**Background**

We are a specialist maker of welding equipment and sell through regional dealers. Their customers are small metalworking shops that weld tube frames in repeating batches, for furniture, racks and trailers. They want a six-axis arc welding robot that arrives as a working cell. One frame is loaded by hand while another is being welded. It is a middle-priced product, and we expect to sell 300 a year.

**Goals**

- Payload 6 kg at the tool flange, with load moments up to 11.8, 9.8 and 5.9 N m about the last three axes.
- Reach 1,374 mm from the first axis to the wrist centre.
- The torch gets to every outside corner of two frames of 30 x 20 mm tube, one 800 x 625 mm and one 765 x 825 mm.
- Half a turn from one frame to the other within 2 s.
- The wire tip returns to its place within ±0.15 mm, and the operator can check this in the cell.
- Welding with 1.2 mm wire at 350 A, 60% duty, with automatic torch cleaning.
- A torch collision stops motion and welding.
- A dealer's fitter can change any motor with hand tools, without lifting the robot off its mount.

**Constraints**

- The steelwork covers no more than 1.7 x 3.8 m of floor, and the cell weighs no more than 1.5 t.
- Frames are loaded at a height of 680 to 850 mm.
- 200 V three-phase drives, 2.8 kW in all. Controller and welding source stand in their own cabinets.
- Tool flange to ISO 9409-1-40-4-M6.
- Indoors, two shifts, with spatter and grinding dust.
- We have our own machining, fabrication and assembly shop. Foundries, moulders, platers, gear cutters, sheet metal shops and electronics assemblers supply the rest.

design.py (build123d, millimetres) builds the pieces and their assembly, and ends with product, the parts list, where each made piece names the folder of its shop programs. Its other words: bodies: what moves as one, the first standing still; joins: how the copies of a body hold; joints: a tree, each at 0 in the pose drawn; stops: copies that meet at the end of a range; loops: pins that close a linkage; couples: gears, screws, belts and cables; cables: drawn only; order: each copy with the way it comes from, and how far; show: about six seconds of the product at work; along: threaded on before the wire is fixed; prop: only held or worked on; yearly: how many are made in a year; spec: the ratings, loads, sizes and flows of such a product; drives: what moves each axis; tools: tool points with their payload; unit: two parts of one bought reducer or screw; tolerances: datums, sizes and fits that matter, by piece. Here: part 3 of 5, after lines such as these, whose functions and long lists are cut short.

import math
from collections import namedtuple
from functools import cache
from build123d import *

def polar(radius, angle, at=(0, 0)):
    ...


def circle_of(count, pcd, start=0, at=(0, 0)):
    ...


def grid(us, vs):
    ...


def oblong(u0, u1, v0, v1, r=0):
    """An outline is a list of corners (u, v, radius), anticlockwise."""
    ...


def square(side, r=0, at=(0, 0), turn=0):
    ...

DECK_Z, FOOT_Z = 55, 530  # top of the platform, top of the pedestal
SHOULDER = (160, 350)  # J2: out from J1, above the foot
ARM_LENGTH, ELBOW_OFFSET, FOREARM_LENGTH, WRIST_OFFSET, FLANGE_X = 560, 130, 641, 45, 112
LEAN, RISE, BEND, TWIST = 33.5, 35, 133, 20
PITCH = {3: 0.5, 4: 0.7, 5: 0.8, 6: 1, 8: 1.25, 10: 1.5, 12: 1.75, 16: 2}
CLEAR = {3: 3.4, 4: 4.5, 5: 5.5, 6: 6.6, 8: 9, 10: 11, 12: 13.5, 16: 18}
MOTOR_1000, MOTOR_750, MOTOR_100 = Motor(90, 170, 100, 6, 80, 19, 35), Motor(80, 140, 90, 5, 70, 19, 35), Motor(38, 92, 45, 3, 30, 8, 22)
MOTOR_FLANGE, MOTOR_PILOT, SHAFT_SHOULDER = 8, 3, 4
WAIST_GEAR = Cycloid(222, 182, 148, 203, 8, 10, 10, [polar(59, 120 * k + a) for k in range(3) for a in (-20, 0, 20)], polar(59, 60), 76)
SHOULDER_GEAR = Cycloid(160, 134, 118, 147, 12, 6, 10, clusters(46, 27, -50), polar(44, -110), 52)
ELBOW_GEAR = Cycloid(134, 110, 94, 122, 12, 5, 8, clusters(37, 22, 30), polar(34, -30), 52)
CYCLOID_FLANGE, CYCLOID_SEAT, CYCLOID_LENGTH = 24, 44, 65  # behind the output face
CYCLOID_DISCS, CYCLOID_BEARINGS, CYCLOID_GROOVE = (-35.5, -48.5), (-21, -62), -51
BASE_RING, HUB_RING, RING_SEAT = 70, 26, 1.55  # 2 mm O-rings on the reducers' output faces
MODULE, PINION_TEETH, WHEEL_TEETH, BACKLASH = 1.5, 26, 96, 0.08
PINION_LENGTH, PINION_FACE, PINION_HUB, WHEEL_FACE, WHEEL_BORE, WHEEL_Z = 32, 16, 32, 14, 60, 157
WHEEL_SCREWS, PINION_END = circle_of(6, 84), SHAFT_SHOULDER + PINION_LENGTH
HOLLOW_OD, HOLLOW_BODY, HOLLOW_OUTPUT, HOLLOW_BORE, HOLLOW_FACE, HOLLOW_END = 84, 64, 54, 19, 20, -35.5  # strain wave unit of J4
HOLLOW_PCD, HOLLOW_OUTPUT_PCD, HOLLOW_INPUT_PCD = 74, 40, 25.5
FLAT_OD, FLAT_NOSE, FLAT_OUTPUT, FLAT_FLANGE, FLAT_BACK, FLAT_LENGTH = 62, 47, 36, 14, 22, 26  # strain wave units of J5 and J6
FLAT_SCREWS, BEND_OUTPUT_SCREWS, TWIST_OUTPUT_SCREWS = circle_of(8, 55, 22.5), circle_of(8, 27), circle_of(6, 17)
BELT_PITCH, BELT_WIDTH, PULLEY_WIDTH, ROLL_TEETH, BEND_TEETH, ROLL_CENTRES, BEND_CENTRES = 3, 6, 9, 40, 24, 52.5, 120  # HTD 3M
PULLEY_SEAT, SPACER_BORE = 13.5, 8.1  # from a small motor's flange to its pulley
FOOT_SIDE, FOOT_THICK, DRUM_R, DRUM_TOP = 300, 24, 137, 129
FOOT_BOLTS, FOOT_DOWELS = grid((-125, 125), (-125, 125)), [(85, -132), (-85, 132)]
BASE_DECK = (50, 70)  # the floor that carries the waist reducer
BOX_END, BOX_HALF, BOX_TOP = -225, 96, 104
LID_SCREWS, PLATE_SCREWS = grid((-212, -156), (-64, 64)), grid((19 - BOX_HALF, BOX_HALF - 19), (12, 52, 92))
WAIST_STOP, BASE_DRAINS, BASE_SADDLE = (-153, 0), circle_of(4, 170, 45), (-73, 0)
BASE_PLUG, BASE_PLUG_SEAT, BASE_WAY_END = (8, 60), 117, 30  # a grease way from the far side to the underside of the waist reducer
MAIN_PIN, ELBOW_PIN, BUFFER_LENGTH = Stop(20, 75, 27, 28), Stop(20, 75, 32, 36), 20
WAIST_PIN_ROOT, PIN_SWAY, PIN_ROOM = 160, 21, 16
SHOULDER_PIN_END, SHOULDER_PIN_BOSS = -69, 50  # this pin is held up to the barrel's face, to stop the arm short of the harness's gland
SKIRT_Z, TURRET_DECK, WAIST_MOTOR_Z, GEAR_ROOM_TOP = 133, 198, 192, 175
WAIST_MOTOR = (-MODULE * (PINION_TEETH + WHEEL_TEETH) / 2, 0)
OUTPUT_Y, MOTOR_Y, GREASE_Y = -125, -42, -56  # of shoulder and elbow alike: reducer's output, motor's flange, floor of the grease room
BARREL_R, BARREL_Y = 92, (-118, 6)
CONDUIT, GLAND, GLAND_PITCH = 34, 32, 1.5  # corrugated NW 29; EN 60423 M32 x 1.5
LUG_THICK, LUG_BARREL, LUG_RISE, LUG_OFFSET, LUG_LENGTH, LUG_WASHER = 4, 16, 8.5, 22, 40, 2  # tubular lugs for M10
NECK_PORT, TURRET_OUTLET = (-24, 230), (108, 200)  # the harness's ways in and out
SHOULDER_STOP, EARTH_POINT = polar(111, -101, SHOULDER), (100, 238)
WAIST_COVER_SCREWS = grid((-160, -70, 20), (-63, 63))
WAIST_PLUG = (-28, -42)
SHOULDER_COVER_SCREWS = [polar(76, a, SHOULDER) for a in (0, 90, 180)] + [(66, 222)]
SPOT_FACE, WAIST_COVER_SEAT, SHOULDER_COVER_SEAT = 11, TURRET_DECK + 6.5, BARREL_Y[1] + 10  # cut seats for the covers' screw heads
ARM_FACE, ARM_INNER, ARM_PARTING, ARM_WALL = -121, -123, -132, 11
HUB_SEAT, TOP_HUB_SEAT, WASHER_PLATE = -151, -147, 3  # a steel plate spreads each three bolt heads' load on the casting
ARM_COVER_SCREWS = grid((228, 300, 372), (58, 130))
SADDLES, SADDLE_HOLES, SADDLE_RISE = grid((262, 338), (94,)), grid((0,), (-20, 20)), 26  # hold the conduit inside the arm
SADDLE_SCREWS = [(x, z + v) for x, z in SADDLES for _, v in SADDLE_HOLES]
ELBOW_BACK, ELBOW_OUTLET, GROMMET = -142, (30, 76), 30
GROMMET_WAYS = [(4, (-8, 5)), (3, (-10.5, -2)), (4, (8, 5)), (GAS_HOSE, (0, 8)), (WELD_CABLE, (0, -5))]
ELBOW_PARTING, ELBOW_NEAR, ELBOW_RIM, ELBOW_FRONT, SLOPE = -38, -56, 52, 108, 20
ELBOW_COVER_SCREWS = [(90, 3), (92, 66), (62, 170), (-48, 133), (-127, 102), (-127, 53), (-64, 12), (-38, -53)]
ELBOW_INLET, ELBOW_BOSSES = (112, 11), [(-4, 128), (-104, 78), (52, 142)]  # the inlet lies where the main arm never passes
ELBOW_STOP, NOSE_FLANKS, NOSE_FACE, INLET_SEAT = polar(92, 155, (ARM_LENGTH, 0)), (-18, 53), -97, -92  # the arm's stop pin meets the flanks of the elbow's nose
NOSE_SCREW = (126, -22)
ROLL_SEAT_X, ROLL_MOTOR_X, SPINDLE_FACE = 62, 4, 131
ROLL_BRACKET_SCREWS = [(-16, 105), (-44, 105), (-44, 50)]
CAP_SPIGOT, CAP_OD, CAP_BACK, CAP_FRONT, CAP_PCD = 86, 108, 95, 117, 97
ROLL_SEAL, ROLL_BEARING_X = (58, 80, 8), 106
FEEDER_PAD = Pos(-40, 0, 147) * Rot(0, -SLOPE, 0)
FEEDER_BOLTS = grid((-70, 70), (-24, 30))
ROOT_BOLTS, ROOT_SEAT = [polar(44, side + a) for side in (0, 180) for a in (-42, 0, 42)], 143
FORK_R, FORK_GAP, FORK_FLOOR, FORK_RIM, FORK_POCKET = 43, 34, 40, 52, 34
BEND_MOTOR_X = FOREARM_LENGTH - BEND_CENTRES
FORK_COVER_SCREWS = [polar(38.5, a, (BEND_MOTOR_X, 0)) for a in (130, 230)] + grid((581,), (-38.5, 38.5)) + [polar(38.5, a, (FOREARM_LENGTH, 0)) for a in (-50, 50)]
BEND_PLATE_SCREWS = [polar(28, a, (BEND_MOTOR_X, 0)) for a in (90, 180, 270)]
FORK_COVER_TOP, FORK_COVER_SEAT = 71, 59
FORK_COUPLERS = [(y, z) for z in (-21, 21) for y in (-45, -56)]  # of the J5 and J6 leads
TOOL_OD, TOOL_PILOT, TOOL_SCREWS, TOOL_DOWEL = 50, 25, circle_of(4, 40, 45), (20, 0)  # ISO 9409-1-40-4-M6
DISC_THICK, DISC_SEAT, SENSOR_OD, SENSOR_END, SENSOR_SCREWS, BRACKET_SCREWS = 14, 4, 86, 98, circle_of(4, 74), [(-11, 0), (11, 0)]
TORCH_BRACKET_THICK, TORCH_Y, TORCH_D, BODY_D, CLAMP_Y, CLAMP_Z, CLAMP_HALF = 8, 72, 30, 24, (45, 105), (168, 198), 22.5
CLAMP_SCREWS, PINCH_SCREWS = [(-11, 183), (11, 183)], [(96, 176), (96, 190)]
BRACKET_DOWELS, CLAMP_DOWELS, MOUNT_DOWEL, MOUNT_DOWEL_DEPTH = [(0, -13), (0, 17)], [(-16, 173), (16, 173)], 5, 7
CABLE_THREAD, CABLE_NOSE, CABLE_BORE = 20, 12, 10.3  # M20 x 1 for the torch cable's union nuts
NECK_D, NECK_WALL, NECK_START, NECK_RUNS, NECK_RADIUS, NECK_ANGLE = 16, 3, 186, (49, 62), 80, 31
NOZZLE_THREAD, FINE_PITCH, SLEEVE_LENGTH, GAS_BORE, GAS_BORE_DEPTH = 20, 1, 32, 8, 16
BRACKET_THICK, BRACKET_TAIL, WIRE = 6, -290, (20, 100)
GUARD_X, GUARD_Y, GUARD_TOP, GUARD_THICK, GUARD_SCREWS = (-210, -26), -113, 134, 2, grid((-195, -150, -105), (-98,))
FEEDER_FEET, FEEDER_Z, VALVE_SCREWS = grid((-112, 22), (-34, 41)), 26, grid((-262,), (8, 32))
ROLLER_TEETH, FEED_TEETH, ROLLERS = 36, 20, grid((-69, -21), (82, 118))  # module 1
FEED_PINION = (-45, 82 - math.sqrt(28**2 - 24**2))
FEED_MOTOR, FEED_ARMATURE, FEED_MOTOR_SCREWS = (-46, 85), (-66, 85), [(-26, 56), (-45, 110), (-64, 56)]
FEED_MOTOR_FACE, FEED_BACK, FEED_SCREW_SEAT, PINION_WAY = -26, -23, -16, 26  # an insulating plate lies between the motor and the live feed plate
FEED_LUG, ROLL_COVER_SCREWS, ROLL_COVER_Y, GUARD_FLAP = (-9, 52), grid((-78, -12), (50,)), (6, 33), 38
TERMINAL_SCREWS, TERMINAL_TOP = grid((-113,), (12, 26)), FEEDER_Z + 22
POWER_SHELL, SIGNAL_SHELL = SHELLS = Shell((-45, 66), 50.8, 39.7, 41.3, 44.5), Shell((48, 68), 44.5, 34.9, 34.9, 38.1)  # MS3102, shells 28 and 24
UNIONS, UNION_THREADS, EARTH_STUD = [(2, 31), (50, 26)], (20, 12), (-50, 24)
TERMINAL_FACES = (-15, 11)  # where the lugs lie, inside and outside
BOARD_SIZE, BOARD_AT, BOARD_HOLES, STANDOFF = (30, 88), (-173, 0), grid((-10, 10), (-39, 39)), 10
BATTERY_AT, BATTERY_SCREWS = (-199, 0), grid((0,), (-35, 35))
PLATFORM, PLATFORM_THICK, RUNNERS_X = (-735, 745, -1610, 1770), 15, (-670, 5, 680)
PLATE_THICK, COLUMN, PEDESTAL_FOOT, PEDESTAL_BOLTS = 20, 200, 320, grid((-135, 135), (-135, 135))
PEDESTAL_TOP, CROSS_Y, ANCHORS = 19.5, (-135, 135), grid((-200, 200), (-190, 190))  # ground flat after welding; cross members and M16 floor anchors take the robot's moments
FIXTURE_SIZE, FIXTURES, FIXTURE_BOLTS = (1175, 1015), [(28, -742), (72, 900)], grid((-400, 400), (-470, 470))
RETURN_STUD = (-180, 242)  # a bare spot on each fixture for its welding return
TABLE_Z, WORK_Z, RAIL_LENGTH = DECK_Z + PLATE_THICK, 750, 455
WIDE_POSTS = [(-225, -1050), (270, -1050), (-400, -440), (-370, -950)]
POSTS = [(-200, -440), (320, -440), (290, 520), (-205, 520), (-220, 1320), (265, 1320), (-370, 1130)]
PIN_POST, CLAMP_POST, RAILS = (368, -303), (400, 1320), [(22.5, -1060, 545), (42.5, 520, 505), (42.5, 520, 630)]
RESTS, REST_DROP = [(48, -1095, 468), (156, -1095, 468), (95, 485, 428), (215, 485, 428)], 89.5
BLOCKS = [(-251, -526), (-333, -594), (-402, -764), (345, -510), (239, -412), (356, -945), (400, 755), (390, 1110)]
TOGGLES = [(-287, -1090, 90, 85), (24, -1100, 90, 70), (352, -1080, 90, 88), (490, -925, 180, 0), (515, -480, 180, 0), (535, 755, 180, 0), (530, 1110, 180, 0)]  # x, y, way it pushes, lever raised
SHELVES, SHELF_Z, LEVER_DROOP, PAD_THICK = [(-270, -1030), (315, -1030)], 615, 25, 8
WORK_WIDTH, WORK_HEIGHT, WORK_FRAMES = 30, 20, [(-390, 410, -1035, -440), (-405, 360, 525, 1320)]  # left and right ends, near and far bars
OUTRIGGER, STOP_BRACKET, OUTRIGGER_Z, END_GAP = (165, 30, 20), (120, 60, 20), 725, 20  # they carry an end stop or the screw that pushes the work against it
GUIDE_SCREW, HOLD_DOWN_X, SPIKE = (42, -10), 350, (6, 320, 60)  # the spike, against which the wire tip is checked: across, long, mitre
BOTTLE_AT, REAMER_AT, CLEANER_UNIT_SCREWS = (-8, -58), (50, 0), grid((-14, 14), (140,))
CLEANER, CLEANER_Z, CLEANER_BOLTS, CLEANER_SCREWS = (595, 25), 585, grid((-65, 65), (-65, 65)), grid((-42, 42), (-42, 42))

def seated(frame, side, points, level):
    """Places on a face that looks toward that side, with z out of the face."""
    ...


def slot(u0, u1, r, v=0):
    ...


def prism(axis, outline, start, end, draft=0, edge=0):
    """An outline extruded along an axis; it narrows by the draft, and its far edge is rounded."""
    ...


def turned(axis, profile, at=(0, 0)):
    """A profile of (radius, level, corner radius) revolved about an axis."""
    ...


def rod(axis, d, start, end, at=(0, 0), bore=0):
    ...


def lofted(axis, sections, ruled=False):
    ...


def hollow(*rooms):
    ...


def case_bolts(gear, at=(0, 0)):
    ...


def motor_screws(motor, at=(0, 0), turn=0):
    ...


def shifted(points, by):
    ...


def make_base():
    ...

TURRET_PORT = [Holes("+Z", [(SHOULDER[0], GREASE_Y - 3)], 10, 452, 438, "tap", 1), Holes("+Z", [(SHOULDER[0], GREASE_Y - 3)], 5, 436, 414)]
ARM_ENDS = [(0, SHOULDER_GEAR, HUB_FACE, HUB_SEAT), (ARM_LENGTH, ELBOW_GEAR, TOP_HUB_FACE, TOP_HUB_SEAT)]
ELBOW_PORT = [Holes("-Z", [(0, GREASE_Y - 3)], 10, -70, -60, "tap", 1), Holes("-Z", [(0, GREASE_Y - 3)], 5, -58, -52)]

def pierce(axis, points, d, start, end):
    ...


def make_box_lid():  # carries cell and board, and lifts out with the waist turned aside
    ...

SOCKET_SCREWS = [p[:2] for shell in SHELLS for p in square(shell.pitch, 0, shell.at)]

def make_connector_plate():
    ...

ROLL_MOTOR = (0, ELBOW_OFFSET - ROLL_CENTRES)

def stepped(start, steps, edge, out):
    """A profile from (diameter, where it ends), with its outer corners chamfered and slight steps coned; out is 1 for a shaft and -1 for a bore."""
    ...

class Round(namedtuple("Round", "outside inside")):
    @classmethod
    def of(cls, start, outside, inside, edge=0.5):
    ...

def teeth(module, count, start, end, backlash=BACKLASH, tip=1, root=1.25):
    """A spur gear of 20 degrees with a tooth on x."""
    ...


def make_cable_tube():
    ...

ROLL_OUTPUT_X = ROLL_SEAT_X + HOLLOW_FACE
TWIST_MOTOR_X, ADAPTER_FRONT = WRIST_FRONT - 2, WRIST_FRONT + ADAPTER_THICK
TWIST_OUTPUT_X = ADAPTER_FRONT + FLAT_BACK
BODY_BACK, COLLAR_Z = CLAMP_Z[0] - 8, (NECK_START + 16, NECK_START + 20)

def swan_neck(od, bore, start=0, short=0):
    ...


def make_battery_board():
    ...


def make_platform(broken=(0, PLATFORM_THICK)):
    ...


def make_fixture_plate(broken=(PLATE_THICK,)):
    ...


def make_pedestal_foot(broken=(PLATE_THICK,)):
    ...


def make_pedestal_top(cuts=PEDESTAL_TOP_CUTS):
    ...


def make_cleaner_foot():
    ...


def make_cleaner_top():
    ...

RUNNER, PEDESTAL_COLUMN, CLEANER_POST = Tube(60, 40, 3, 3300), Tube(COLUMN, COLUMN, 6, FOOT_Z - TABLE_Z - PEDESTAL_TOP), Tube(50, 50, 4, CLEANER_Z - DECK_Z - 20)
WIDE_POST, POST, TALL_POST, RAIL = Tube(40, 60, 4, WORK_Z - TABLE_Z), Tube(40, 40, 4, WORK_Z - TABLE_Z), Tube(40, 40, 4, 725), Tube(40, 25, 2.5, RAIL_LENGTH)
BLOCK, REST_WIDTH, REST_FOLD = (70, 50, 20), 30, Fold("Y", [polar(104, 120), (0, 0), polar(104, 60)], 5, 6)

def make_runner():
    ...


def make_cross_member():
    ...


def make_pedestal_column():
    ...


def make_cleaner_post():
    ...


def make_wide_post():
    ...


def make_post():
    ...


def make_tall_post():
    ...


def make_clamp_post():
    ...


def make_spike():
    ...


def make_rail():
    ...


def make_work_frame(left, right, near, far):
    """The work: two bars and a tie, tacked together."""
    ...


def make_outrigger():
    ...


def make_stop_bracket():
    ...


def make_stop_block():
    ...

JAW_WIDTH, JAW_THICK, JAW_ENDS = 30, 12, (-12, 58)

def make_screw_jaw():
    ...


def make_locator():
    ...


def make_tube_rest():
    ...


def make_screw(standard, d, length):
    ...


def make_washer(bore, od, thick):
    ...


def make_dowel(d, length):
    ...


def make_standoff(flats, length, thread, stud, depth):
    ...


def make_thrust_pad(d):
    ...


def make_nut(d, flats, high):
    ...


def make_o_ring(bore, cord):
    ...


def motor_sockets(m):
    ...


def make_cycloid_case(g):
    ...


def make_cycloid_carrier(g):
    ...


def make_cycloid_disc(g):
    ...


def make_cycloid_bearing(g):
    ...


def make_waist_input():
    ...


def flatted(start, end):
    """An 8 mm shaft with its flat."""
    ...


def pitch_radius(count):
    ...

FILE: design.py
@cache
def make_pulley(count, ring=False):
    r = pitch_radius(count) - 0.38
    with BuildPart() as pulley:
        with BuildSketch(Plane.XY.offset(1)):
            Circle(r)
            with PolarLocations(r - 0.3, count):
                Circle(1, mode=Mode.SUBTRACT)
        extrude(amount=PULLEY_WIDTH - 1)
        add(rod("Z", 2 * r + 3, 0, 1))  # one flange; a belt's two pulleys have theirs on opposite sides, so that it slides on
        if ring:
            add(rod("Z", 36, -3, 0, bore=32))
            pierce("Z", circle_of(6, HOLLOW_INPUT_PCD), CLEAR[3], 0, PULLEY_WIDTH)
        hollow(rod("Z", HOLLOW_BORE, 0, PULLEY_WIDTH) if ring else flatted(0, PULLEY_WIDTH))
    return pulley.part


def make_belt(count, centres):
    r = pitch_radius(count)
    with BuildPart() as belt:  # without its teeth
        add(prism("Z", slot(0, centres, r + 0.8), (PULLEY_WIDTH - BELT_WIDTH) / 2, (PULLEY_WIDTH + BELT_WIDTH) / 2))
        hollow(prism("Z", slot(0, centres, r - 0.38), 0, PULLEY_WIDTH))
    return belt.part


# ---- Bought: electrics
def make_socket(shell):
    mouth = shell.thread / 2 - 3.75
    with BuildPart() as socket:
        add([prism("Z", square(shell.flange, 5), 0, 3), rod("Z", shell.back, -14, 0), rod("Z", shell.thread, 3, 22)])
        hollow(rod("Z", 2 * mouth, 8, 22) - prism("Z", oblong(mouth - 2, mouth + 1, -1.5, 1.5), 8, 22))  # with its key
        pierce("Z", [p[:2] for p in square(shell.pitch)], CLEAR[3], 0, 3)
    return socket.part


def make_cable_plug(shell):
    r = shell.thread / 2
    return turned("Z", [(r, 8), (r + 3, 8), (r + 3, 28), (r - 2, 30), (r - 2, 52), (r - 8, 62), (0, 62), (0, 22), (r, 22)])


def make_welding_terminal():
    with BuildPart() as body:
        add([make_nut(10, 26, 8), rod("Z", UNION_THREADS[0], -12, 0, bore=10)])
    return body.part


def make_terminal_stud():
    inside, outside = TERMINAL_FACES
    return turned("Z", [(0, inside - 18), *stepped(inside - 18, [(10, inside), (17, inside + 3), (10, outside - 3), (17, outside), (10, outside + 18)], 0.5, 1), (0, outside + 18)])


def make_lug(angled):
    with BuildPart() as lug:
        add(prism("Z", oblong(-11, LUG_OFFSET + 4, -11, 11, 8), 0, LUG_THICK))
        axis, at, start = ("Z", (LUG_OFFSET, 0), 0) if angled else ("X", (0, LUG_RISE), 15)
        add(rod(axis, LUG_BARREL, start, LUG_LENGTH, at))
        hollow(rod(axis, 11.5, LUG_LENGTH - 20, LUG_LENGTH, at), rod("Z", 10.5, 0, LUG_THICK))
    return lug.part


def make_terminal_boot():
    with BuildPart() as boot:
        add(prism("Z", [(-18, -18, 18), (LUG_LENGTH + 6, -18, 6), (LUG_LENGTH + 6, 18, 6), (-18, 18, 18)], -9, 21, edge=4))
        hollow(prism("Z", [(-16, -16, 16), (LUG_LENGTH + 4, -16, 4), (LUG_LENGTH + 4, 16, 4), (-16, 16, 16)], -9, LUG_THICK + LUG_WASHER), prism("Z", oblong(14, LUG_LENGTH + 6, -8.5, 8.5), -9, 17))
        with BuildSketch():
            RegularPolygon(7.8, 6, major_radius=False)  # grips the nut
        extrude(amount=19, mode=Mode.SUBTRACT)
    return boot.part


def make_coupler(d, bore):  # plug and socket as one
    with BuildPart() as coupler:
        add([Round.of(-15, [(d - 2, -7), (d, 7), (d - 2, 15)], [(bore, 15)]).solid(), rod("Z", d, -5, 5)])
    return coupler.part


def make_union(d, bore, tail=0):
    """A bulkhead fitting, with a hose tail behind it if it carries gas."""
    with BuildPart() as union:
        with BuildSketch():
            RegularPolygon(d / 2 + 3, 6, major_radius=False)
        extrude(amount=7)
        add([rod("Z", d, -12, 0), rod("Z", d + 3, 7, 28), rod("Z", bore + 1.5, -12 - tail, 0)])
        hollow(rod("Z", bore, -12 - tail, 28))
    return union.part


def make_conduit_gland():
    return Round.of(-13, [(GLAND, 0), (41, 8), (39, 20)], [(27, 4), (CONDUIT + 0.5, 20)], 0.8).solid()


def make_conduit_saddle():
    with BuildPart() as saddle:
        add(prism("X", [(-25, 0, 0), (25, 0, 0), (25, 20, 4), (16, 46, 10), (-16, 46, 10), (-25, 20, 4)], -8, 8))
        hollow(rod("X", CONDUIT + 0.5, -8, 8, (0, SADDLE_RISE)))
        pierce("Z", SADDLE_HOLES, 4, 0, 8)
    return saddle.part


def make_grommet():
    with BuildPart() as grommet:
        add(turned("Z", [(0, -14), (GROMMET / 2 - 1, -14), (GROMMET / 2 + 1, -11), (GROMMET / 2, -11), (GROMMET / 2, 0), (GROMMET / 2 + 3, 0), (GROMMET / 2 + 3, 2.5, 1), (0, 2.5)]))
        hollow([rod("Z", d, -14, 2.5, at) for d, at in GROMMET_WAYS])
    return grommet.part


def make_battery_holder():
    with BuildPart() as holder:
        add([prism("Z", oblong(-8.5, 8.5, -40, 40, 3), 0, 5), prism("Z", oblong(-8.5, 8.5, -29, 29), 5, 12.5)])
        hollow(make_battery())
        pierce("Z", BATTERY_SCREWS, 3, 0, 5)
    return holder.part


def make_battery():
    return rod("Y", 14.4, -25.2, 25.2, (0, 10))


def make_shock_sensor():
    top = DISC_THICK
    with BuildPart() as sensor:
        add(turned("Z", [(0, top - 5), (6.95, top - 5), (6.95, top), (43, top), (43, 26), (41, 28), (44, 32, 2), (41, 36), (44, 40, 2), (41, 44), (44, 48, 2), (43, 58, 4), (35, 60), (35, 68, 2), (0, 68)]))
        pierce("Z", SENSOR_SCREWS, 5, top, top + 12)
    return sensor.part


def make_sensor_nose():
    with BuildPart() as nose:
        add(turned("Z", [(0, 68), (30, 68), (30, 74, 2), (23, 76), (23, 82), (26, 84), (26, SENSOR_END, 1), (0, SENSOR_END)]))
        pierce("Z", BRACKET_SCREWS, 6, SENSOR_END - 13, SENSOR_END)
        pierce("Z", BRACKET_DOWELS, MOUNT_DOWEL, SENSOR_END - MOUNT_DOWEL_DEPTH, SENSOR_END)
    return nose.part


CABLE_TAIL = [(3.5, -20), (CABLE_BORE / 2 - 0.05, -20), (CABLE_BORE / 2 - 0.05, 0), (9, 0), (9, 5), (7, 5), (7, 14.5)]  # its spigot, and the collar behind which the union nut turns


def make_union_nut():
    return turned("Z", [(CABLE_THREAD / 2 + 0.5, -11.5), (19, -11.5), (22, -8, 3), (22, 14, 6), (7.1, 14), (7.1, 5), (CABLE_THREAD / 2, 5), (CABLE_THREAD / 2, -8), (CABLE_THREAD / 2 + 0.5, -8.5)])


def make_torch_handle():
    return turned("Z", [*CABLE_TAIL, (17, 14.5, 2), (17, 46), (14, 58), (3.5, 58)])


def make_torch_cable_plug():
    return turned("Z", [*CABLE_TAIL, (13, 14.5), (13, 24), (23, 26, 2), (23, 62, 4), (17, 68), (17, 110), (19, 112), (19, 128), (16, 130), (14, 190), (3.5, 190)])


def make_neck_sleeve():
    return swan_neck(NECK_D + 2, NECK_D, 20, SLEEVE_LENGTH)


def make_contact_tip():
    return turned("Z", [(0.7, 12), (3, 12), (3, 20), (4, 20), (4, 36), (2.5, 42), (0.7, 42)])


# ---- Bought: wire feeder, in the frame of the elbow's pad
def make_feeder_frame():
    with BuildPart() as frame:
        add(prism("Z", oblong(-124, 34, -44, 51, 8), FEEDER_Z, FEEDER_Z + 8))
        add(prism("Y", [(-100, 30, 0), (10, 30, 0), (10, 146, 14), (-100, 146, 14)], FEED_BACK, 6))
        add([prism("X", oblong(0, 34, 86, 114, 5), 2, 40 - CABLE_NOSE), rod("X", CABLE_THREAD, 2, 40, WIRE), prism("X", oblong(0, 28, 92, 108, 4), -104, -92), prism("X", oblong(0, 24, 96, 104, 2), -48, -42)])  # wire guides
        add([rod("Y", d, start, end, at) for at in ROLLERS for d, start, end in ((14, 6, 6.9), (10, 6, 27), (16, 26.1, 29))])
        add([prism("Y", oblong(-96, 4, 139, 150, 4), 0, 28), turned("Z", [(0, 150), (4, 150), (4, 160), (9, 160), (9, 186, 3), (0, 186)], (-12, 17))])  # pressure arm and its knob
        pierce("Z", FEEDER_FEET, CLEAR[6], FEEDER_Z, FEEDER_Z + 8)
        pierce("Z", TERMINAL_SCREWS, 3, FEEDER_Z, FEEDER_Z + 8)
        pierce("Y", FEED_MOTOR_SCREWS, 8, FEED_BACK, FEED_SCREW_SEAT)
        pierce("Y", FEED_MOTOR_SCREWS, 11.5, FEED_SCREW_SEAT - 2, 6)
        pierce("Y", ROLL_COVER_SCREWS, 4, -4, 6)
        hollow(rod("Y", PINION_WAY, FEED_BACK, 6, FEED_PINION), rod("X", 3, -110, 40, WIRE), rod("X", CABLE_BORE, 19, 40, WIRE), rod("X", 10, -100, -83, FEED_LUG))
    return frame.part


def make_feeder_terminals():
    with BuildPart() as block:
        add(prism("Z", oblong(-122, -104, 8, 30, 2), FEEDER_Z + 8, TERMINAL_TOP))
        pierce("Z", TERMINAL_SCREWS, CLEAR[3], FEEDER_Z + 8, TERMINAL_TOP)
    return block.part


def make_insulating_bush():
    return turned("Z", [(2.6, -9.8), (3.95, -9.8), (3.95, -2), (5.5, -2), (5.5, 7), (4.5, 7), (4.5, 0), (2.6, 0)])


def make_roll_cover():
    back, front = ROLL_COVER_Y
    with BuildPart() as cover:
        add(prism("Y", oblong(-91.5, 1.5, 42, 138.5, 1), back, front))
        hollow(prism("Y", oblong(-89.5, -0.5, 44, 140), back, front - 2), prism("X", oblong(back, WIRE[0] + 2, WIRE[1] - 2, WIRE[1] + 2), -92, 2))
        add([rod("Y", 9, back, front, p) for p in ROLL_COVER_SCREWS])
        pierce("Y", ROLL_COVER_SCREWS, CLEAR[4], back, front)
    return cover.part


def make_feeder_motor():
    with BuildPart() as motor:
        add(turned("Y", [(0, FEED_MOTOR_FACE), (41, FEED_MOTOR_FACE), (41, -46), (44, -48, 2), (44, -70, 6), (24, -73), (0, -73)], FEED_MOTOR))  # worm gearbox
        add(rod("X", 52, -176, FEED_MOTOR[0], FEED_ARMATURE))
        pierce("Y", FEED_MOTOR_SCREWS, 5, -38, FEED_MOTOR_FACE)
        hollow(rod("Y", 10.1, -40, FEED_MOTOR_FACE, FEED_PINION), rod("Y", 24.2, -44.1, -37.9, FEED_PINION))
    return motor.part


def make_feeder_encoder():
    return turned("X", [(0, -176), (22, -176), (22, -202, 3), (0, -202)], FEED_ARMATURE)


def make_feed_roll(grooved):
    with BuildPart() as roll:
        add(teeth(1, ROLLER_TEETH, 7, 14, 0.12))
        add(turned("Z", [(0, 14), (17.8, 14), *[(17.8, 19.2), (16.8, 20), (17.8, 20.8)] * grooved, (17.8, 26), (0, 26)]))
        hollow(rod("Z", 10.1, 7, 26))
    return roll.part


def make_feeder_shaft():
    with BuildPart() as shaft:
        add([flatted(4, 13.5), rod("Z", 10, -40, 4), rod("Z", 24, -44, -38)])
    return shaft.part


def make_pinion_hub():
    """Drives the live pinion from the earthed shaft."""
    with BuildPart() as hub:
        add([rod("Z", 17, 4, 7), prism("Z", square(12, 3), 7, 15.5)])
        hollow(flatted(4, 13.5))
    return hub.part


def make_feed_pinion():
    with BuildPart() as pinion:
        add(teeth(1, FEED_TEETH, 7, 13.5, 0.12))
        hollow(prism("Z", square(12, 3), 7, 13.5))
    return pinion.part


def make_gas_valve():
    with BuildPart() as valve:
        add([prism("Z", oblong(-284, -246, 0, 40, 3), -22, 0), rod("Y", 30, -34, 4, (-265, -17)), rod("X", 10, -296, -234, (20, -13))])
        pierce("Z", VALVE_SCREWS, 4, -9, 0)
    return valve.part


# ---- Bought: toggle clamps and torch cleaner
TOGGLE_PIVOT, TOGGLE_CRANK, TOGGLE_LINK = (-50, 24), 12, 40
TOGGLE_CENTRE, TOGGLE_LOCKED, TOGGLE_DOWN = 155, 159, -6.7  # the lever's rise at dead centre, on its stop, and with its grip on the table


def lever_place(raised):
    return Pos(TOGGLE_PIVOT[0], 0, TOGGLE_PIVOT[1]) * Rot(0, raised, 0)


def link_place(raised):
    x, z = polar(TOGGLE_CRANK, TOGGLE_CENTRE - raised, TOGGLE_PIVOT)
    return Pos(x, 0, z) * Rot(0, math.degrees(math.asin((z - TOGGLE_PIVOT[1]) / TOGGLE_LINK)), 0)


def make_toggle_clamp():
    with BuildPart() as clamp:
        add([prism("Y", oblong(x, x + 6, 2, 19.5), -3, 3) for x in (-58, -26)])  # the lever's two stops
        hollow([lever_place(raised) * make_toggle_lever() for raised in (-LEVER_DROOP, TOGGLE_LOCKED)])
        add(prism("Z", oblong(-60, 50, -20, 20, 4), 0, 6))
        add([prism("Y", oblong(-58, -42, 2, 32, 6), y, y + 4) for y in (-8, 4)])
        add([prism("X", oblong(-10, 10, 2, 35, 6), 22, 48), rod("Y", 6, -8, 8, TOGGLE_PIVOT)])
        hollow(rod("X", 12.1, 22, 48, (0, TOGGLE_PIVOT[1])))
    return clamp.part


def make_toggle_link():
    with BuildPart() as link:
        add([prism("Y", slot(0, TOGGLE_LINK, 5), side * 8.3, side * 10.8) for side in (-1, 1)])
        add([rod("Y", 5, -12, 12, (x, 0)) for x in (0, TOGGLE_LINK)])
    return link.part


def make_toggle_plunger():
    with BuildPart() as plunger:
        add([rod("X", 12, -6, 86), rod("X", 20, 86, 94)])
        hollow(rod("Y", 5.1, -6, 6))
    return plunger.part


def make_toggle_lever():
    with BuildPart() as lever:
        add(prism("Y", [(6, -6, 5), (6, 6, 5), (-24, 18, 10), (-54, 4, 10), (-64, 4, 0), (-64, -6, 0), (-52, -6, 10), (-24, 6, 6)], -4, 4))
        hollow(rod("Y", 6, -4, 4), rod("Y", 5.1, -4, 4, polar(TOGGLE_CRANK, TOGGLE_CENTRE)))
    return lever.part


def make_toggle_grip():
    return prism("X", oblong(-7, 7, -10, 8, 6), -64, -122, edge=4)

def make_cleaner_body():
    with BuildPart() as body:
        add([prism("Z", square(104, 6), 0, 10), prism("Z", oblong(-34, 20, -30, 30, 4), 10, 290)])
        pierce("X", CLEANER_UNIT_SCREWS, CLEAR[6], -34, 20)
        pierce("Z", CLEANER_SCREWS, CLEAR[6], 0, 10)
    return body.part


def make_nozzle_clamp():
    """A ram presses the gas nozzle into a vee above the reamer."""
    with BuildPart() as clamp:
        add(prism("Y", oblong(20, 72, 244, 290, 3), -42, 30))
        hollow(prism("Z", shifted([(-16, -20, 3), (16, -20, 3), (16, 0.3, 2), (0, 16.3, 2), (-16, 0.3, 2)], REAMER_AT), 244, 290))
        add([rod("Y", 18, -22, -16, (REAMER_AT[0], 267)), rod("Y", 24, -44, -42, (46, 267)), *(rod("Y", 7, -45, -42, p) for p in circle_of(4, 48, 45, (46, 267)))])
    return clamp.part


def make_spray_head():
    with BuildPart() as head:
        add(turned("Z", [(0, 162), (28, 162), (28, 180, 4), (18, 184), (16, 212, 6), (7, 214), (7, 244, 2), (0, 244)], BOTTLE_AT))
        add(prism("Z", oblong(-18, 2, -50, -30), 186, 200))
        pierce("Z", [BOTTLE_AT], 28, 162, 176)
    return head.part


def make_cleaner_reamer():
    with BuildPart() as reamer:
        add([prism("Z", oblong(20, 76, -28, 28, 5), 90, 190), turned("Z", [(0, 40), (20, 40, 4), (20, 204), (7, 208), (7, 240), (6, 242), (4.5, 242), (4.5, 212), (0, 212)], REAMER_AT)])
        hollow(prism("Z", shifted([(-8, -1, 0), (8, -5, 0), (8, 1, 0), (-8, 5, 0)], REAMER_AT), 216, 242))  # leaves two blades that pass round the contact tip
        pierce("X", CLEANER_UNIT_SCREWS, 6, 20, 76)
    return reamer.part


def make_wire_cutter():
    with BuildPart() as cutter:
        add([prism("Z", oblong(76, 128, -26, 26, 4), 95, 235), prism("Z", oblong(76, 82, -20, 20), -10, 100)])
        add(lofted("Z", [(-90, oblong(62, 122, -30, 30, 6)), (-5, oblong(54, 150, -36, 36, 6))]))  # tray for spatter and wire ends
        hollow(lofted("Z", [(-86, oblong(86, 118, -26, 26, 4)), (-5, oblong(86, 146, -32, 32, 4))]))
        add([rod("Y", 7, -28, -26, p) for p in grid((86, 118), (112, 156))])
        pierce("X", CLEANER_UNIT_SCREWS, CLEAR[6], 76, 128)
        hollow(make_cutter_jaws())
    return cutter.part


def make_cutter_jaws():
    return prism("Y", [(84, 235), (96, 235), (96, 228), (90, 228), (90, 222), (114, 222), (114, 228), (108, 228), (108, 235), (120, 235), (120, 255), (105, 255), (111, 249), (111, 238), (93, 238), (93, 249), (99, 255), (84, 255)], -20, 12)


def make_spray_bottle():
    return turned("Z", [(0, 50), (26, 50, 8), (26, 140, 8), (14, 155), (14, 176), (12, 176), (12, 154), (24, 139, 6), (24, 52, 6), (0, 52)], BOTTLE_AT)


# ---- Where the links and units stand
CELL = Location()
FOOT = Pos(0, 0, FOOT_Z)
ARM = FOOT * Pos(SHOULDER[0], 0, SHOULDER[1]) * Rot(0, -90 - LEAN, 0)
ELBOW = ARM * Pos(ARM_LENGTH, 0, 0) * Rot(0, 90 + LEAN - RISE, 0)
FEED = ELBOW * FEEDER_PAD
FOREARM = ELBOW * Pos(0, 0, ELBOW_OFFSET)
ROLL_AXIS = FOREARM * Plane.YZ.location
WRIST = FOREARM * Pos(FOREARM_LENGTH, 0, 0) * Rot(0, BEND, 0)
TWIST_AXIS = WRIST * Pos(0, 0, WRIST_OFFSET) * Plane.YZ.location
FLANGE = TWIST_AXIS * Rot(0, 0, TWIST)
TOOL = FLANGE * Pos(0, 0, FLANGE_X)
TORCH = TOOL * Pos(0, TORCH_Y, 0)
NECK_END = Pos(0, -NECK_RADIUS, NECK_RUNS[0]) * Rot(NECK_ANGLE, 0, 0) * Pos(0, NECK_RADIUS, NECK_RUNS[1])
TIP = TORCH * Pos(0, 0, NECK_START) * NECK_END


def on(frame, side, at, level, turn=0):
    return seated(frame, side, [at], level)[0] * Rot(0, 0, turn)


def up(frame, z):
    return frame * Pos(0, 0, z)


def meshed(driver, driver_teeth, at):
    """A feed roll, turned so that its teeth stand in the driver's gaps."""
    place = on(FEED, "+Y", at, 0)
    to = (driver.inverse() * place).position
    toward = math.degrees(math.atan2(to.Y, to.X))
    return driver * Pos(to) * Rot(0, 0, toward + 180 + (toward * driver_teeth + 180) / ROLLER_TEETH)


WAIST_UNIT, WAIST_WHEEL = on(FOOT, "-Z", (0, 0), BASE_DECK[1]), on(FOOT, "+Z", (0, 0), WHEEL_Z, 180 / WHEEL_TEETH)
SHOULDER_CASE, SHOULDER_CARRIER = on(FOOT, "-Y", SHOULDER, OUTPUT_Y), on(ARM, "-Y", (0, 0), OUTPUT_Y)
ELBOW_CASE, ELBOW_CARRIER = on(ELBOW, "-Y", (0, 0), OUTPUT_Y), on(ARM, "-Y", (ARM_LENGTH, 0), OUTPUT_Y)
ROLL_UNIT, RING_PULLEY = up(ROLL_AXIS, ROLL_SEAT_X), on(FOREARM, "-X", (0, 0), ROLL_SEAT_X + HOLLOW_END)
BEND_CASE, BEND_OUTPUT = on(FOREARM, "-Y", (FOREARM_LENGTH, 0), FORK_FLOOR - FLAT_FLANGE), on(WRIST, "-Y", (0, 0), FORK_FLOOR - FLAT_FLANGE)
TRUNNION_AXIS, TWIST_CASE = on(FOREARM, "-Y", (FOREARM_LENGTH, 0), 0), up(TWIST_AXIS, TWIST_OUTPUT_X)
LARGE_MOTORS = [on(FOOT, "-Y", SHOULDER, MOTOR_Y, 90)]
MEDIUM_MOTORS = [on(FOOT, "-Z", WAIST_MOTOR, WAIST_MOTOR_Z, 180), on(ELBOW, "-Y", (0, 0), MOTOR_Y, 180 + SLOPE)]
MAIN_MOTORS = [MEDIUM_MOTORS[0], LARGE_MOTORS[0], MEDIUM_MOTORS[1]]
SMALL_MOTORS = [on(ELBOW, "+X", ROLL_MOTOR, ROLL_MOTOR_X, 90), on(FOREARM, "+Y", (BEND_MOTOR_X, 0), FORK_FLOOR), up(TWIST_AXIS, TWIST_MOTOR_X)]
MOTOR_PLUGS = [place for frame, m in zip(MAIN_MOTORS, (MOTOR_750, MOTOR_1000, MOTOR_750)) for place in seated(frame, "-X", motor_sockets(m), -m.side / 2 - 8)]
PULLEYS = [up(SMALL_MOTORS[0], PULLEY_SEAT), up(SMALL_MOTORS[1], PULLEY_SEAT), SMALL_MOTORS[1] * Pos(BEND_CENTRES, 0, PULLEY_SEAT)]
SUPPORT_BEARINGS = [up(FOOT, GEAR_ROOM_TOP), up(ROLL_AXIS, ROLL_BEARING_X)]
FORK_COVERS = [FOREARM, FOREARM * Rot(180, 0, 0)]
FEED_DRIVE = on(FEED, "+Y", FEED_PINION, 0)
LOWER_ROLLS = [meshed(FEED_DRIVE, FEED_TEETH, at) for at in ROLLERS[::2]]
FEED_ROLLS = LOWER_ROLLS + [meshed(roll, ROLLER_TEETH, at) for roll, at in zip(LOWER_ROLLS, ROLLERS[1::2])]
WIRE_INLET, CABLE_OUTLET, HANDLE = on(FEED, "-X", WIRE, BRACKET_TAIL), on(FEED, "+X", WIRE, 40), on(TORCH, "-Z", (0, 0), BODY_BACK - CABLE_NOSE)
PANEL_SOCKETS, PANEL_UNIONS = seated(FOOT, "-X", [shell.at for shell in SHELLS], BOX_END - 3), seated(FOOT, "-X", UNIONS, BOX_END - 3)
ANGLED_LUGS = [on(PANEL_UNIONS[0], "-Z", (0, 0), TERMINAL_FACES[0], 180), on(FEED, "-X", FEED_LUG, -100, -90)]
STRAIGHT_LUGS = [on(PANEL_UNIONS[0], "+Z", (0, 0), TERMINAL_FACES[1], 90), *[on(Pos(*at), "+Z", RETURN_STUD, TABLE_Z, turn) for at, turn in zip(FIXTURES, (0, 150))]]
ANGLED_MOUTHS, STRAIGHT_MOUTHS = [lug * Pos(LUG_OFFSET, 0, LUG_LENGTH) for lug in ANGLED_LUGS], [on(lug, "+X", (0, LUG_RISE), LUG_LENGTH) for lug in STRAIGHT_LUGS]
BOARD, BATTERY = on(FOOT, "-Z", BOARD_AT, BOX_TOP - STANDOFF), on(FOOT, "-Z", BATTERY_AT, BOX_TOP)
GLANDS = [on(FOOT, "-Y", TURRET_OUTLET, BARREL_Y[0]), on(ELBOW, "-Y", ELBOW_INLET, INLET_SEAT)]
GROMMET_SEAT, HARNESS_COUPLER = on(ELBOW, "-X", ELBOW_OUTLET, ELBOW_BACK + 1), on(ELBOW, "-X", (38, 113), -14)
LEAD_COUPLERS = seated(ELBOW, "-X", [(32, 96), (44, 94)], -20) + seated(FOREARM, "+X", FORK_COUPLERS, 563)
HUB_RINGS, BASE_RING_SEAT = [on(ARM, "+Y", (x, 0), OUTPUT_Y - RING_SEAT / 2) for x, *_ in ARM_ENDS], up(FOOT, BASE_DECK[1] - RING_SEAT / 2)
STOPS = [on(FOOT, "-Z", WAIST_STOP, WAIST_PIN_ROOT + MAIN_PIN.socket), on(FOOT, "-Y", SHOULDER_STOP, SHOULDER_PIN_END), on(ARM, "+Y", ELBOW_STOP, ARM_INNER - ELBOW_PIN.socket)]  # met just past the ranges
WASHER_PLATES = [[on(ARM, "-Y", (x, 0), seat, 120 * k) for k in range(3)] for x, _, _, seat in ARM_ENDS]
MOUNT_DOWELS = seated(TOOL, "+Z", BRACKET_DOWELS, SENSOR_END - MOUNT_DOWEL_DEPTH) + seated(TOOL, "-Y", CLAMP_DOWELS, CLAMP_Y[0] + MOUNT_DOWEL_DEPTH)
GREASE_PLUGS = [on(FOOT, "+Z", WAIST_PLUG, TURRET_DECK), on(FOOT, "+Y", BASE_PLUG, BASE_PLUG_SEAT), on(FOOT, "+Z", TURRET_PORT[0].points[0], TURRET_PORT[0].top),
                *[on(ARM, "-Y", (x, 0), face) for x, _, face, _ in ARM_ENDS], on(ELBOW, "-Z", ELBOW_PORT[0].points[0], ELBOW_PORT[0].top)]
REDUCER_DOWELS = [frame * Pos(*gear.dowel, -10) for frame, gear in ((WAIST_UNIT, WAIST_GEAR), (SHOULDER_CARRIER, SHOULDER_GEAR), (ELBOW_CARRIER, ELBOW_GEAR))]
CLAMPS = [on(CELL, "+Z", (x, y), TABLE_Z, turn) for x, y, turn, _ in TOGGLES] + [on(CELL, "+Z", at, SHELF_Z, 90) for at in SHELVES]
RAISED = [t[3] for t in TOGGLES] + [-LEVER_DROOP] * len(SHELVES)
LEVERS, LINKS = ([clamp * place(raised) for clamp, raised in zip(CLAMPS, RAISED)] for place in (lever_place, link_place))
PLUNGERS = [clamp * Pos((link_place(raised) * Pos(TOGGLE_LINK, 0, 0)).position) for clamp, raised in zip(CLAMPS, RAISED)]
VICES = [(*at, WIDE_POST.h) for at in WIDE_POSTS[:2]] + [(*at, POST.h) for at in POSTS[2:4]]  # the posts on which a screw presses the work against a locator
LOCATORS = [on(CELL, "+Y", (x, WORK_Z + WORK_HEIGHT / 2), y + depth / 2) for x, y, depth in VICES]
POST_JAWS = [on(CELL, "-Y", (x, WORK_Z + WORK_HEIGHT / 2), y - depth / 2, 180) for x, y, depth in VICES]
REST_JAWS = [Pos(x, y, z + REST_DROP) for x, y, z in RESTS]
(FRONT_LEFT, FRONT_RIGHT, FRONT_BAR, _), (REAR_LEFT, REAR_RIGHT, _, REAR_BAR) = WORK_FRAMES
OUTRIGGERS = [on(CELL, "+Z", (WIDE_POSTS[0][0] - WIDE_POST.w / 2, FRONT_BAR), OUTRIGGER_Z, 180), on(CELL, "+Z", (POSTS[4][0] - POST.w / 2, REAR_BAR), OUTRIGGER_Z, 180)]
BRACKET_ROOT = Pos(WIDE_POSTS[1][0] + WIDE_POST.w / 2, WIDE_POSTS[1][1], OUTRIGGER_Z)
END_STOPS = [on(CELL, "+X", (FRONT_BAR, WORK_Z + WORK_HEIGHT / 2), FRONT_RIGHT, 180), on(CELL, "-X", (REAR_BAR, WORK_Z + WORK_HEIGHT / 2), REAR_LEFT)]
PUSHERS = [on(CELL, "-X", (FRONT_BAR, WORK_Z + WORK_HEIGHT / 2), FRONT_LEFT - END_GAP), on(CELL, "+X", (REAR_BAR, WORK_Z + WORK_HEIGHT / 2), REAR_RIGHT + END_GAP)]
HOLD_DOWN = on(CELL, "+Z", (HOLD_DOWN_X, REAR_BAR), TABLE_Z + TALL_POST.length, -90)
WORK_GAPS = [depth - WORK_WIDTH for *_, depth in VICES] + [END_GAP] * len(PUSHERS)
WORK_TURNS = [360 * (gap - PAD_THICK) / PITCH[8] for gap in (*WORK_GAPS, HOLD_DOWN.position.Z - WORK_Z - WORK_HEIGHT)]
STATION = Pos(*CLEANER, CLEANER_Z)

# ---- Screws, by what they hold
Screws = namedtuple("Screws", "body d length places standard", defaults=["ISO4762"])
SCREWS = {
    "Pedestal bolt": Screws("cell", 12, 35, seated(CELL, "+Z", PEDESTAL_BOLTS, TABLE_Z + 2.5)),
    "Fixture bolt": Screws("cell", 10, 35, [p for at in FIXTURES for p in seated(Pos(*at), "+Z", FIXTURE_BOLTS, TABLE_Z)]),
    "Work screw": Screws(None, 8, 70, [up(jaw, 70 - gap) for jaw, gap in zip(POST_JAWS + PUSHERS, WORK_GAPS)]),
    "Rest screw": Screws("cell", 8, 60, [up(jaw, 50) for jaw in REST_JAWS]),
    "Guide screw": Screws("cell", 8, 90, seated(BRACKET_ROOT, "+Z", [GUIDE_SCREW], 90)),
    "Hold-down screw": Screws(None, 8, 90, seated(CELL, "+Z", [(HOLD_DOWN_X, REAR_BAR)], WORK_Z + WORK_HEIGHT + 90)),
    "Return bolt": Screws("cell", 10, 20, [up(lug, LUG_THICK + LUG_WASHER) for lug in STRAIGHT_LUGS[1:]]),
    "Stand bolt": Screws("cell", 10, 20, seated(Pos(*CLEANER), "+Z", CLEANER_BOLTS, DECK_Z + 10)),
    "Cleaner screw": Screws("cell", 6, 20, seated(STATION, "+Z", CLEANER_SCREWS, 10)),
    "Reamer screw": Screws("cell", 6, 65, seated(STATION, "-X", CLEANER_UNIT_SCREWS, -34)),
    "Cutter screw": Screws("cell", 6, 65, seated(STATION, "+X", CLEANER_UNIT_SCREWS, 128)),
    "Foot bolt": Screws("cell", 16, 45, seated(FOOT, "+Z", FOOT_BOLTS, FOOT_THICK + 3)),
    "Lid screw": Screws("cell", 4, 10, seated(FOOT, "+Z", LID_SCREWS, BOX_TOP + 2)),
    "Earth stud": Screws("cell", 6, 10, seated(FOOT, "-X", [EARTH_STUD], BOX_END - 3)),
    "Connector plate screw": Screws("cell", 4, 8, seated(FOOT, "-X", PLATE_SCREWS, BOX_END - 3)),
    "Socket screw": Screws("cell", 3, 6, seated(FOOT, "-X", SOCKET_SCREWS, BOX_END - 6)),
    "Standoff screw": Screws("cell", 3, 6, seated(FOOT, "+Z", shifted(BOARD_HOLES, BOARD_AT), BOX_TOP + 2)),
    "Holder screw": Screws("cell", 3, 6, seated(FOOT, "+Z", shifted(BATTERY_SCREWS, BATTERY_AT), BOX_TOP + 2)),
    "Board screw": Screws("cell", 3, 6, seated(BOARD, "+Z", BOARD_HOLES, 1.6)),
    "Base saddle screw": Screws("cell", 4, 20, seated(FOOT, "+Z", shifted(SADDLE_HOLES, BASE_SADDLE), BASE_DECK[0] + 13)),
    "Waist carrier bolt": Screws("cell", 10, 35, seated(FOOT, "-Z", WAIST_GEAR.bolts, BASE_DECK[0])),
    "Waist case bolt": Screws("turret", 10, 35, seated(WAIST_UNIT, "+Z", case_bolts(WAIST_GEAR), -CYCLOID_FLANGE)),
    "Wheel screw": Screws("waist input", 6, 20, seated(WAIST_WHEEL, "+Z", WHEEL_SCREWS, 7)),
    "Waist motor screw": Screws("turret", 5, 16, seated(MAIN_MOTORS[0], "-Z", motor_screws(MOTOR_750), -MOTOR_FLANGE)),
    "Waist cover screw": Screws("turret", 5, 16, seated(FOOT, "+Z", WAIST_COVER_SCREWS, WAIST_COVER_SEAT)),
    "Pinion screw": Screws(None, 6, 16, [up(motor, PINION_END + 3) for motor in MAIN_MOTORS]),
    "Earth screw": Screws("turret", 6, 10, seated(FOOT, "-Y", [EARTH_POINT], BARREL_Y[0]), "ISO7380"),
    "Shoulder case bolt": Screws("turret", 6, 30, seated(SHOULDER_CASE, "+Z", case_bolts(SHOULDER_GEAR), -CYCLOID_FLANGE)),
    "Shoulder motor screw": Screws("turret", 6, 14, seated(MAIN_MOTORS[1], "-Z", motor_screws(MOTOR_1000), -MOTOR_FLANGE)),
    "Shoulder cover screw": Screws("turret", 5, 16, seated(FOOT, "+Y", SHOULDER_COVER_SCREWS, SHOULDER_COVER_SEAT)),
    "Shoulder hub bolt": Screws("arm", 10, 45, seated(ARM, "-Y", SHOULDER_GEAR.bolts, HUB_SEAT - WASHER_PLATE)),
    "Elbow hub bolt": Screws("arm", 8, 40, seated(ARM, "-Y", shifted(ELBOW_GEAR.bolts, (ARM_LENGTH, 0)), TOP_HUB_SEAT - WASHER_PLATE)),
    "Arm cover screw": Screws("arm", 4, 10, seated(ARM, "+Y", ARM_COVER_SCREWS, ARM_INNER), "ISO7380"),
    "Saddle screw": Screws("arm", 4, 8, seated(ARM, "+Y", SADDLE_SCREWS, ARM_INNER), "ISO7380"),
    "Elbow case bolt": Screws("elbow", 5, 30, seated(ELBOW_CASE, "+Z", case_bolts(ELBOW_GEAR), -CYCLOID_FLANGE)),
    "Elbow motor screw": Screws("elbow", 5, 16, seated(MAIN_MOTORS[2], "-Z", motor_screws(MOTOR_750), -MOTOR_FLANGE)),
    "Elbow cover screw": Screws("elbow", 4, 14, seated(ELBOW, "+Y", ELBOW_COVER_SCREWS, ELBOW_RIM + 7)),
    "Blanking screw": Screws("elbow", 6, 10, seated(ELBOW, "-Y", ELBOW_BOSSES, ELBOW_NEAR - 6) + seated(ELBOW, "-Y", [NOSE_SCREW], NOSE_FACE), "ISO7380"),
    "Roll case screw": Screws("elbow", 3, 14, seated(ROLL_UNIT, "+Z", circle_of(12, HOLLOW_PCD), 7)),
    "Ring pulley screw": Screws("roll input", 3, 14, seated(RING_PULLEY, "+Z", circle_of(6, HOLLOW_INPUT_PCD), PULLEY_WIDTH)),
    "Roll motor screw": Screws("elbow", 3, 10, seated(SMALL_MOTORS[0], "+Z", motor_screws(MOTOR_100), 3)),
    "Roll bracket screw": Screws("elbow", 4, 10, seated(ELBOW, "+Y", ROLL_BRACKET_SCREWS, MOTOR_Y + 3)),
    "Pulley screw": Screws(None, 4, 10, [up(pulley, PULLEY_WIDTH + 1) for pulley in PULLEYS], "ISO7380"),
    "Bearing cap screw": Screws("elbow", 4, 10, seated(ROLL_AXIS, "+Z", circle_of(4, CAP_PCD, 45), CAP_FRONT - 5)),
    "Spindle screw": Screws("forearm", 3, 16, seated(ROLL_AXIS, "+Z", circle_of(12, HOLLOW_OUTPUT_PCD), ROLL_OUTPUT_X + 10)),
    "Forearm bolt": Screws("forearm", 5, 22, seated(ROLL_AXIS, "+Z", ROOT_BOLTS, ROOT_SEAT + 1)),
    "Bend case screw": Screws("forearm", 3, 14, seated(BEND_CASE, "-Z", FLAT_SCREWS, -FLAT_BACK)),
    "Bend motor screw": Screws("forearm", 3, 10, seated(SMALL_MOTORS[1], "+Z", motor_screws(MOTOR_100), 3)),
    "Bend plate screw": Screws("forearm", 4, 10, seated(FOREARM, "+Y", BEND_PLATE_SCREWS, FORK_FLOOR + 3)),
    "Trunnion screw": Screws("forearm", 3, 10, seated(TRUNNION_AXIS, "+Z", FLAT_SCREWS, FORK_FLOOR + 4)),
    "Belt cover screw": Screws("forearm", 3, 14, seated(FORK_COVERS[0], "+Y", FORK_COVER_SCREWS, FORK_COVER_SEAT)),
    "Lead cover screw": Screws("forearm", 3, 14, seated(FORK_COVERS[1], "+Y", FORK_COVER_SCREWS, FORK_COVER_SEAT)),
    "Wrist screw": Screws("wrist", 4, 16, seated(BEND_OUTPUT, "+Z", BEND_OUTPUT_SCREWS, 8)),
    "Twist motor screw": Screws("wrist", 3, 12, seated(SMALL_MOTORS[2], "+Z", motor_screws(MOTOR_100), 6)),
    "Twist case screw": Screws("wrist", 3, 30, seated(TWIST_CASE, "+Z", FLAT_SCREWS, -FLAT_FLANGE)),
    "Generator screw": Screws("twist rotor", 4, 10, [up(TWIST_CASE, -10.2)], "ISO7380"),
    "Flange screw": Screws("tool", 4, 16, seated(FLANGE, "+Z", TWIST_OUTPUT_SCREWS, TWIST_OUTPUT_X + 9)),
    "Disc screw": Screws("tool", 6, 14, seated(TOOL, "+Z", TOOL_SCREWS, DISC_SEAT + 1.6)),
    "Sensor screw": Screws("tool", 5, 22, seated(TOOL, "-Z", SENSOR_SCREWS, 0)),
    "Torch bracket screw": Screws("tool", 6, 20, seated(TOOL, "+Z", BRACKET_SCREWS, SENSOR_END + TORCH_BRACKET_THICK)),
    "Clamp screw": Screws("tool", 6, 16, seated(TOOL, "-Y", CLAMP_SCREWS, CLAMP_Y[0] - TORCH_BRACKET_THICK)),
    "Pinch screw": Screws("tool", 5, 30, seated(TOOL, "+X", PINCH_SCREWS, 16)),
    "Feeder bracket bolt": Screws("elbow", 8, 18, seated(FEED, "+Z", FEEDER_BOLTS, BRACKET_THICK)),
    "Feeder screw": Screws("elbow", 6, 16, seated(FEED, "+Z", FEEDER_FEET, FEEDER_Z + 8)),
    "Feeder motor screw": Screws("elbow", 5, 20, seated(FEED, "+Y", FEED_MOTOR_SCREWS, FEED_SCREW_SEAT)),
    "Feeder lug bolt": Screws("elbow", 10, 20, [up(ANGLED_LUGS[1], LUG_THICK + LUG_WASHER)]),
    "Roll cover screw": Screws("elbow", 4, 35, seated(FEED, "+Y", ROLL_COVER_SCREWS, ROLL_COVER_Y[1])),
    "Terminal block screw": Screws("elbow", 3, 20, seated(FEED, "+Z", TERMINAL_SCREWS, TERMINAL_TOP)),
    "Guard screw": Screws("elbow", 5, 8, seated(FEED, "+Z", GUARD_SCREWS, BRACKET_THICK + GUARD_THICK)),
    "Valve screw": Screws("elbow", 4, 12, seated(FEED, "+Z", VALVE_SCREWS, BRACKET_THICK)),
}


def screws(name):
    kind = SCREWS[name]
    return [place * make_screw(kind.standard, kind.d, kind.length) for place in kind.places]


def each(piece, places, *heights):
    return [up(place, z) * piece for place in places for z in heights or [0]]


if __name__ == "__main__":
    assembly = Compound(children=[
        *each(make_runner(), seated(CELL, "+Y", grid(RUNNERS_X, (RUNNER.h / 2,)), PLATFORM[2] + 40)),  # Runner
        *each(make_cross_member(), [on(CELL, "+X", (y, RUNNER.h / 2), x + RUNNER.w / 2) for x, y in grid(RUNNERS_X[:2], CROSS_Y)]),  # Cross member
        Pos(0, 0, RUNNER.h) * make_platform(),  # Platform-1
        Pos(0, 0, DECK_Z) * make_pedestal_foot(),  # Pedestal foot-1
        Pos(0, 0, TABLE_Z) * make_pedestal_column(),  # Pedestal column-1
        Pos(0, 0, FOOT_Z - PEDESTAL_TOP) * make_pedestal_top(),  # Pedestal top-1
        *each(make_fixture_plate(), seated(CELL, "+Z", FIXTURES, DECK_Z)),  # Fixture plate
        *each(make_wide_post(), seated(CELL, "+Z", WIDE_POSTS, TABLE_Z)),  # Wide post
        *each(make_post(), seated(CELL, "+Z", POSTS, TABLE_Z)),  # Post
        Pos(*PIN_POST, TABLE_Z) * make_tall_post(),  # Tall post-1
        Pos(PIN_POST[0] - TALL_POST.w / 2 + TALL_POST.wall + SPIKE[0] / 2, PIN_POST[1], TABLE_Z + TALL_POST.length - 40) * make_spike(),  # Spike-1
        Pos(*CLAMP_POST, TABLE_Z) * make_clamp_post(),  # Clamp post-1
        *each(make_outrigger(), OUTRIGGERS),  # Outrigger
        BRACKET_ROOT * make_stop_bracket(),  # Stop bracket-1
        *each(make_rail(), [on(CELL, "+X", (y, z), x - RAIL_LENGTH / 2) for x, y, z in RAILS]),  # Rail
        *each(make_tube_rest(), [Pos(*at) for at in RESTS]),  # Tube rest
        *each(make_stop_block(), seated(CELL, "+Z", BLOCKS, TABLE_Z) + [up(clamp, -BLOCK[2]) for clamp in CLAMPS[-2:]]),  # Stop block
        *each(make_screw_jaw(), [*POST_JAWS, *REST_JAWS, PUSHERS[0], HOLD_DOWN]),  # Screw jaw
        *each(make_locator(), LOCATORS + END_STOPS),  # Locator
        *each(make_thrust_pad(16), [up(place, -SCREWS[name].length) for name in ("Work screw", "Hold-down screw") for place in SCREWS[name].places[:4]]),  # Thrust pad
        *each(make_thrust_pad(25), SCREWS["Work screw"].places[4:], -SCREWS["Work screw"].length),  # End pad
        *each(make_nut(8, 13, 6.8), [*(up(jaw, JAW_THICK) for jaw in REST_JAWS), on(BRACKET_ROOT, "+Z", GUIDE_SCREW, STOP_BRACKET[2])]),  # Lock nut
        up(PUSHERS[1], TALL_POST.w) * make_nut(8, 13, 6.8),  # Weld nut-1
        *each(make_toggle_clamp(), CLAMPS),  # Toggle clamp
        *each(make_toggle_lever(), LEVERS),  # Toggle lever
        *each(make_toggle_grip(), LEVERS),  # Toggle grip
        *each(make_toggle_link(), LINKS),  # Toggle link
        *each(make_toggle_plunger(), PLUNGERS),  # Toggle plunger
        Pos(0, 0, WORK_Z) * make_work_frame(*WORK_FRAMES[0]),  # Front work frame-1
        Pos(0, 0, WORK_Z) * make_work_frame(*WORK_FRAMES[1]),  # Rear work frame-1
        Pos(*CLEANER, DECK_Z) * make_cleaner_foot(),  # Cleaner foot-1
        Pos(*CLEANER, DECK_Z + 10) * make_cleaner_post(),  # Cleaner post-1
        up(STATION, -10) * make_cleaner_top(),  # Cleaner top-1
        STATION * make_cleaner_body(),  # Cleaner body-1
        STATION * make_nozzle_clamp(),  # Nozzle clamp-1
        STATION * make_spray_head(),  # Spray head-1
        STATION * make_cleaner_reamer(),  # Cleaner reamer-1
        STATION * make_wire_cutter(),  # Wire cutter-1
        STATION * make_cutter_jaws(),  # Cutter jaws-1
        STATION * make_spray_bottle(),  # Spray bottle-1

        FOOT * make_base(),  # Base-1
        FOOT * make_cable_tube(),  # Cable tube-1
        *each(make_dowel(10, 20), seated(FOOT, "+Z", FOOT_DOWELS, -11)),  # Foot dowel
        *each(make_washer(13, 24, 2.5), SCREWS["Pedestal bolt"].places, -2.5),  # Pedestal washer
        *each(make_washer(17, 30, 3), SCREWS["Foot bolt"].places, -3),  # Foot washer
        FOOT * make_connector_plate(),  # Connector plate-1
        PANEL_SOCKETS[0] * make_socket(POWER_SHELL),  # Panel socket-1
        PANEL_SOCKETS[1] * make_socket(SIGNAL_SHELL),  # Signal socket-1
        PANEL_SOCKETS[0] * make_cable_plug(POWER_SHELL),  # Cable plug-1
        PANEL_SOCKETS[1] * make_cable_plug(SIGNAL_SHELL),  # Signal plug-1
        PANEL_UNIONS[0] * make_welding_terminal(),  # Welding terminal-1
        PANEL_UNIONS[0] * make_terminal_stud(),  # Terminal stud-1
        *each(make_lug(True), ANGLED_LUGS),  # Angled lug
        *each(make_lug(False), STRAIGHT_LUGS),  # Straight lug
        *each(make_washer(10.5, 20, LUG_WASHER), ANGLED_LUGS + STRAIGHT_LUGS, LUG_THICK),  # Lug washer
        *each(make_nut(10, 16, 8.4), [ANGLED_LUGS[0], STRAIGHT_LUGS[0]], LUG_THICK + LUG_WASHER),  # Lug nut
        STRAIGHT_LUGS[0] * make_terminal_boot(),  # Terminal boot-1
        up(PANEL_UNIONS[0], -9) * make_nut(UNION_THREADS[0], 26, 6),  # Terminal nut-1
        PANEL_UNIONS[1] * make_union(UNION_THREADS[1], 3, 14),  # Gas union-1
        *each(make_nut(UNION_THREADS[1], 17, 6), [up(PANEL_UNIONS[1], -3), up(WIRE_INLET, -BRACKET_THICK)], -6),  # Union nut
        on(FOOT, "+X", EARTH_STUD, BOX_END) * make_nut(6, 10, 5.2),  # Earth nut-1
        FOOT * make_box_lid(),  # Box lid-1
        *each(make_standoff(5.5, STANDOFF, 3, 0, STANDOFF), seated(BOARD, "+Z", BOARD_HOLES, -STANDOFF)),  # Standoff
        BOARD * make_battery_board(),  # Battery board-1
        BATTERY * make_battery_holder(),  # Battery holder-1
        BATTERY * make_battery(),  # Battery-1

        WAIST_UNIT * make_cycloid_case(WAIST_GEAR),  # Waist reducer case-1
        WAIST_UNIT * make_cycloid_carrier(WAIST_GEAR),  # Waist reducer carrier-1

        *each(make_cycloid_disc(WAIST_GEAR), [WAIST_UNIT], *CYCLOID_DISCS),  # Waist reducer disc
        *each(make_cycloid_bearing(WAIST_GEAR), [WAIST_UNIT], *CYCLOID_BEARINGS),  # Waist reducer bearing
        on(WAIST_WHEEL, "-Z", (0, 0), BASE_DECK[1] - WHEEL_Z) * make_waist_input(),  # Waist reducer input-1
        up(WAIST_UNIT, CYCLOID_GROOVE) * make_o_ring(WAIST_GEAR.nose - 3, 2),  # Waist O-ring-1
        BASE_RING_SEAT * make_o_ring(BASE_RING, 2),  # Base O-ring-1
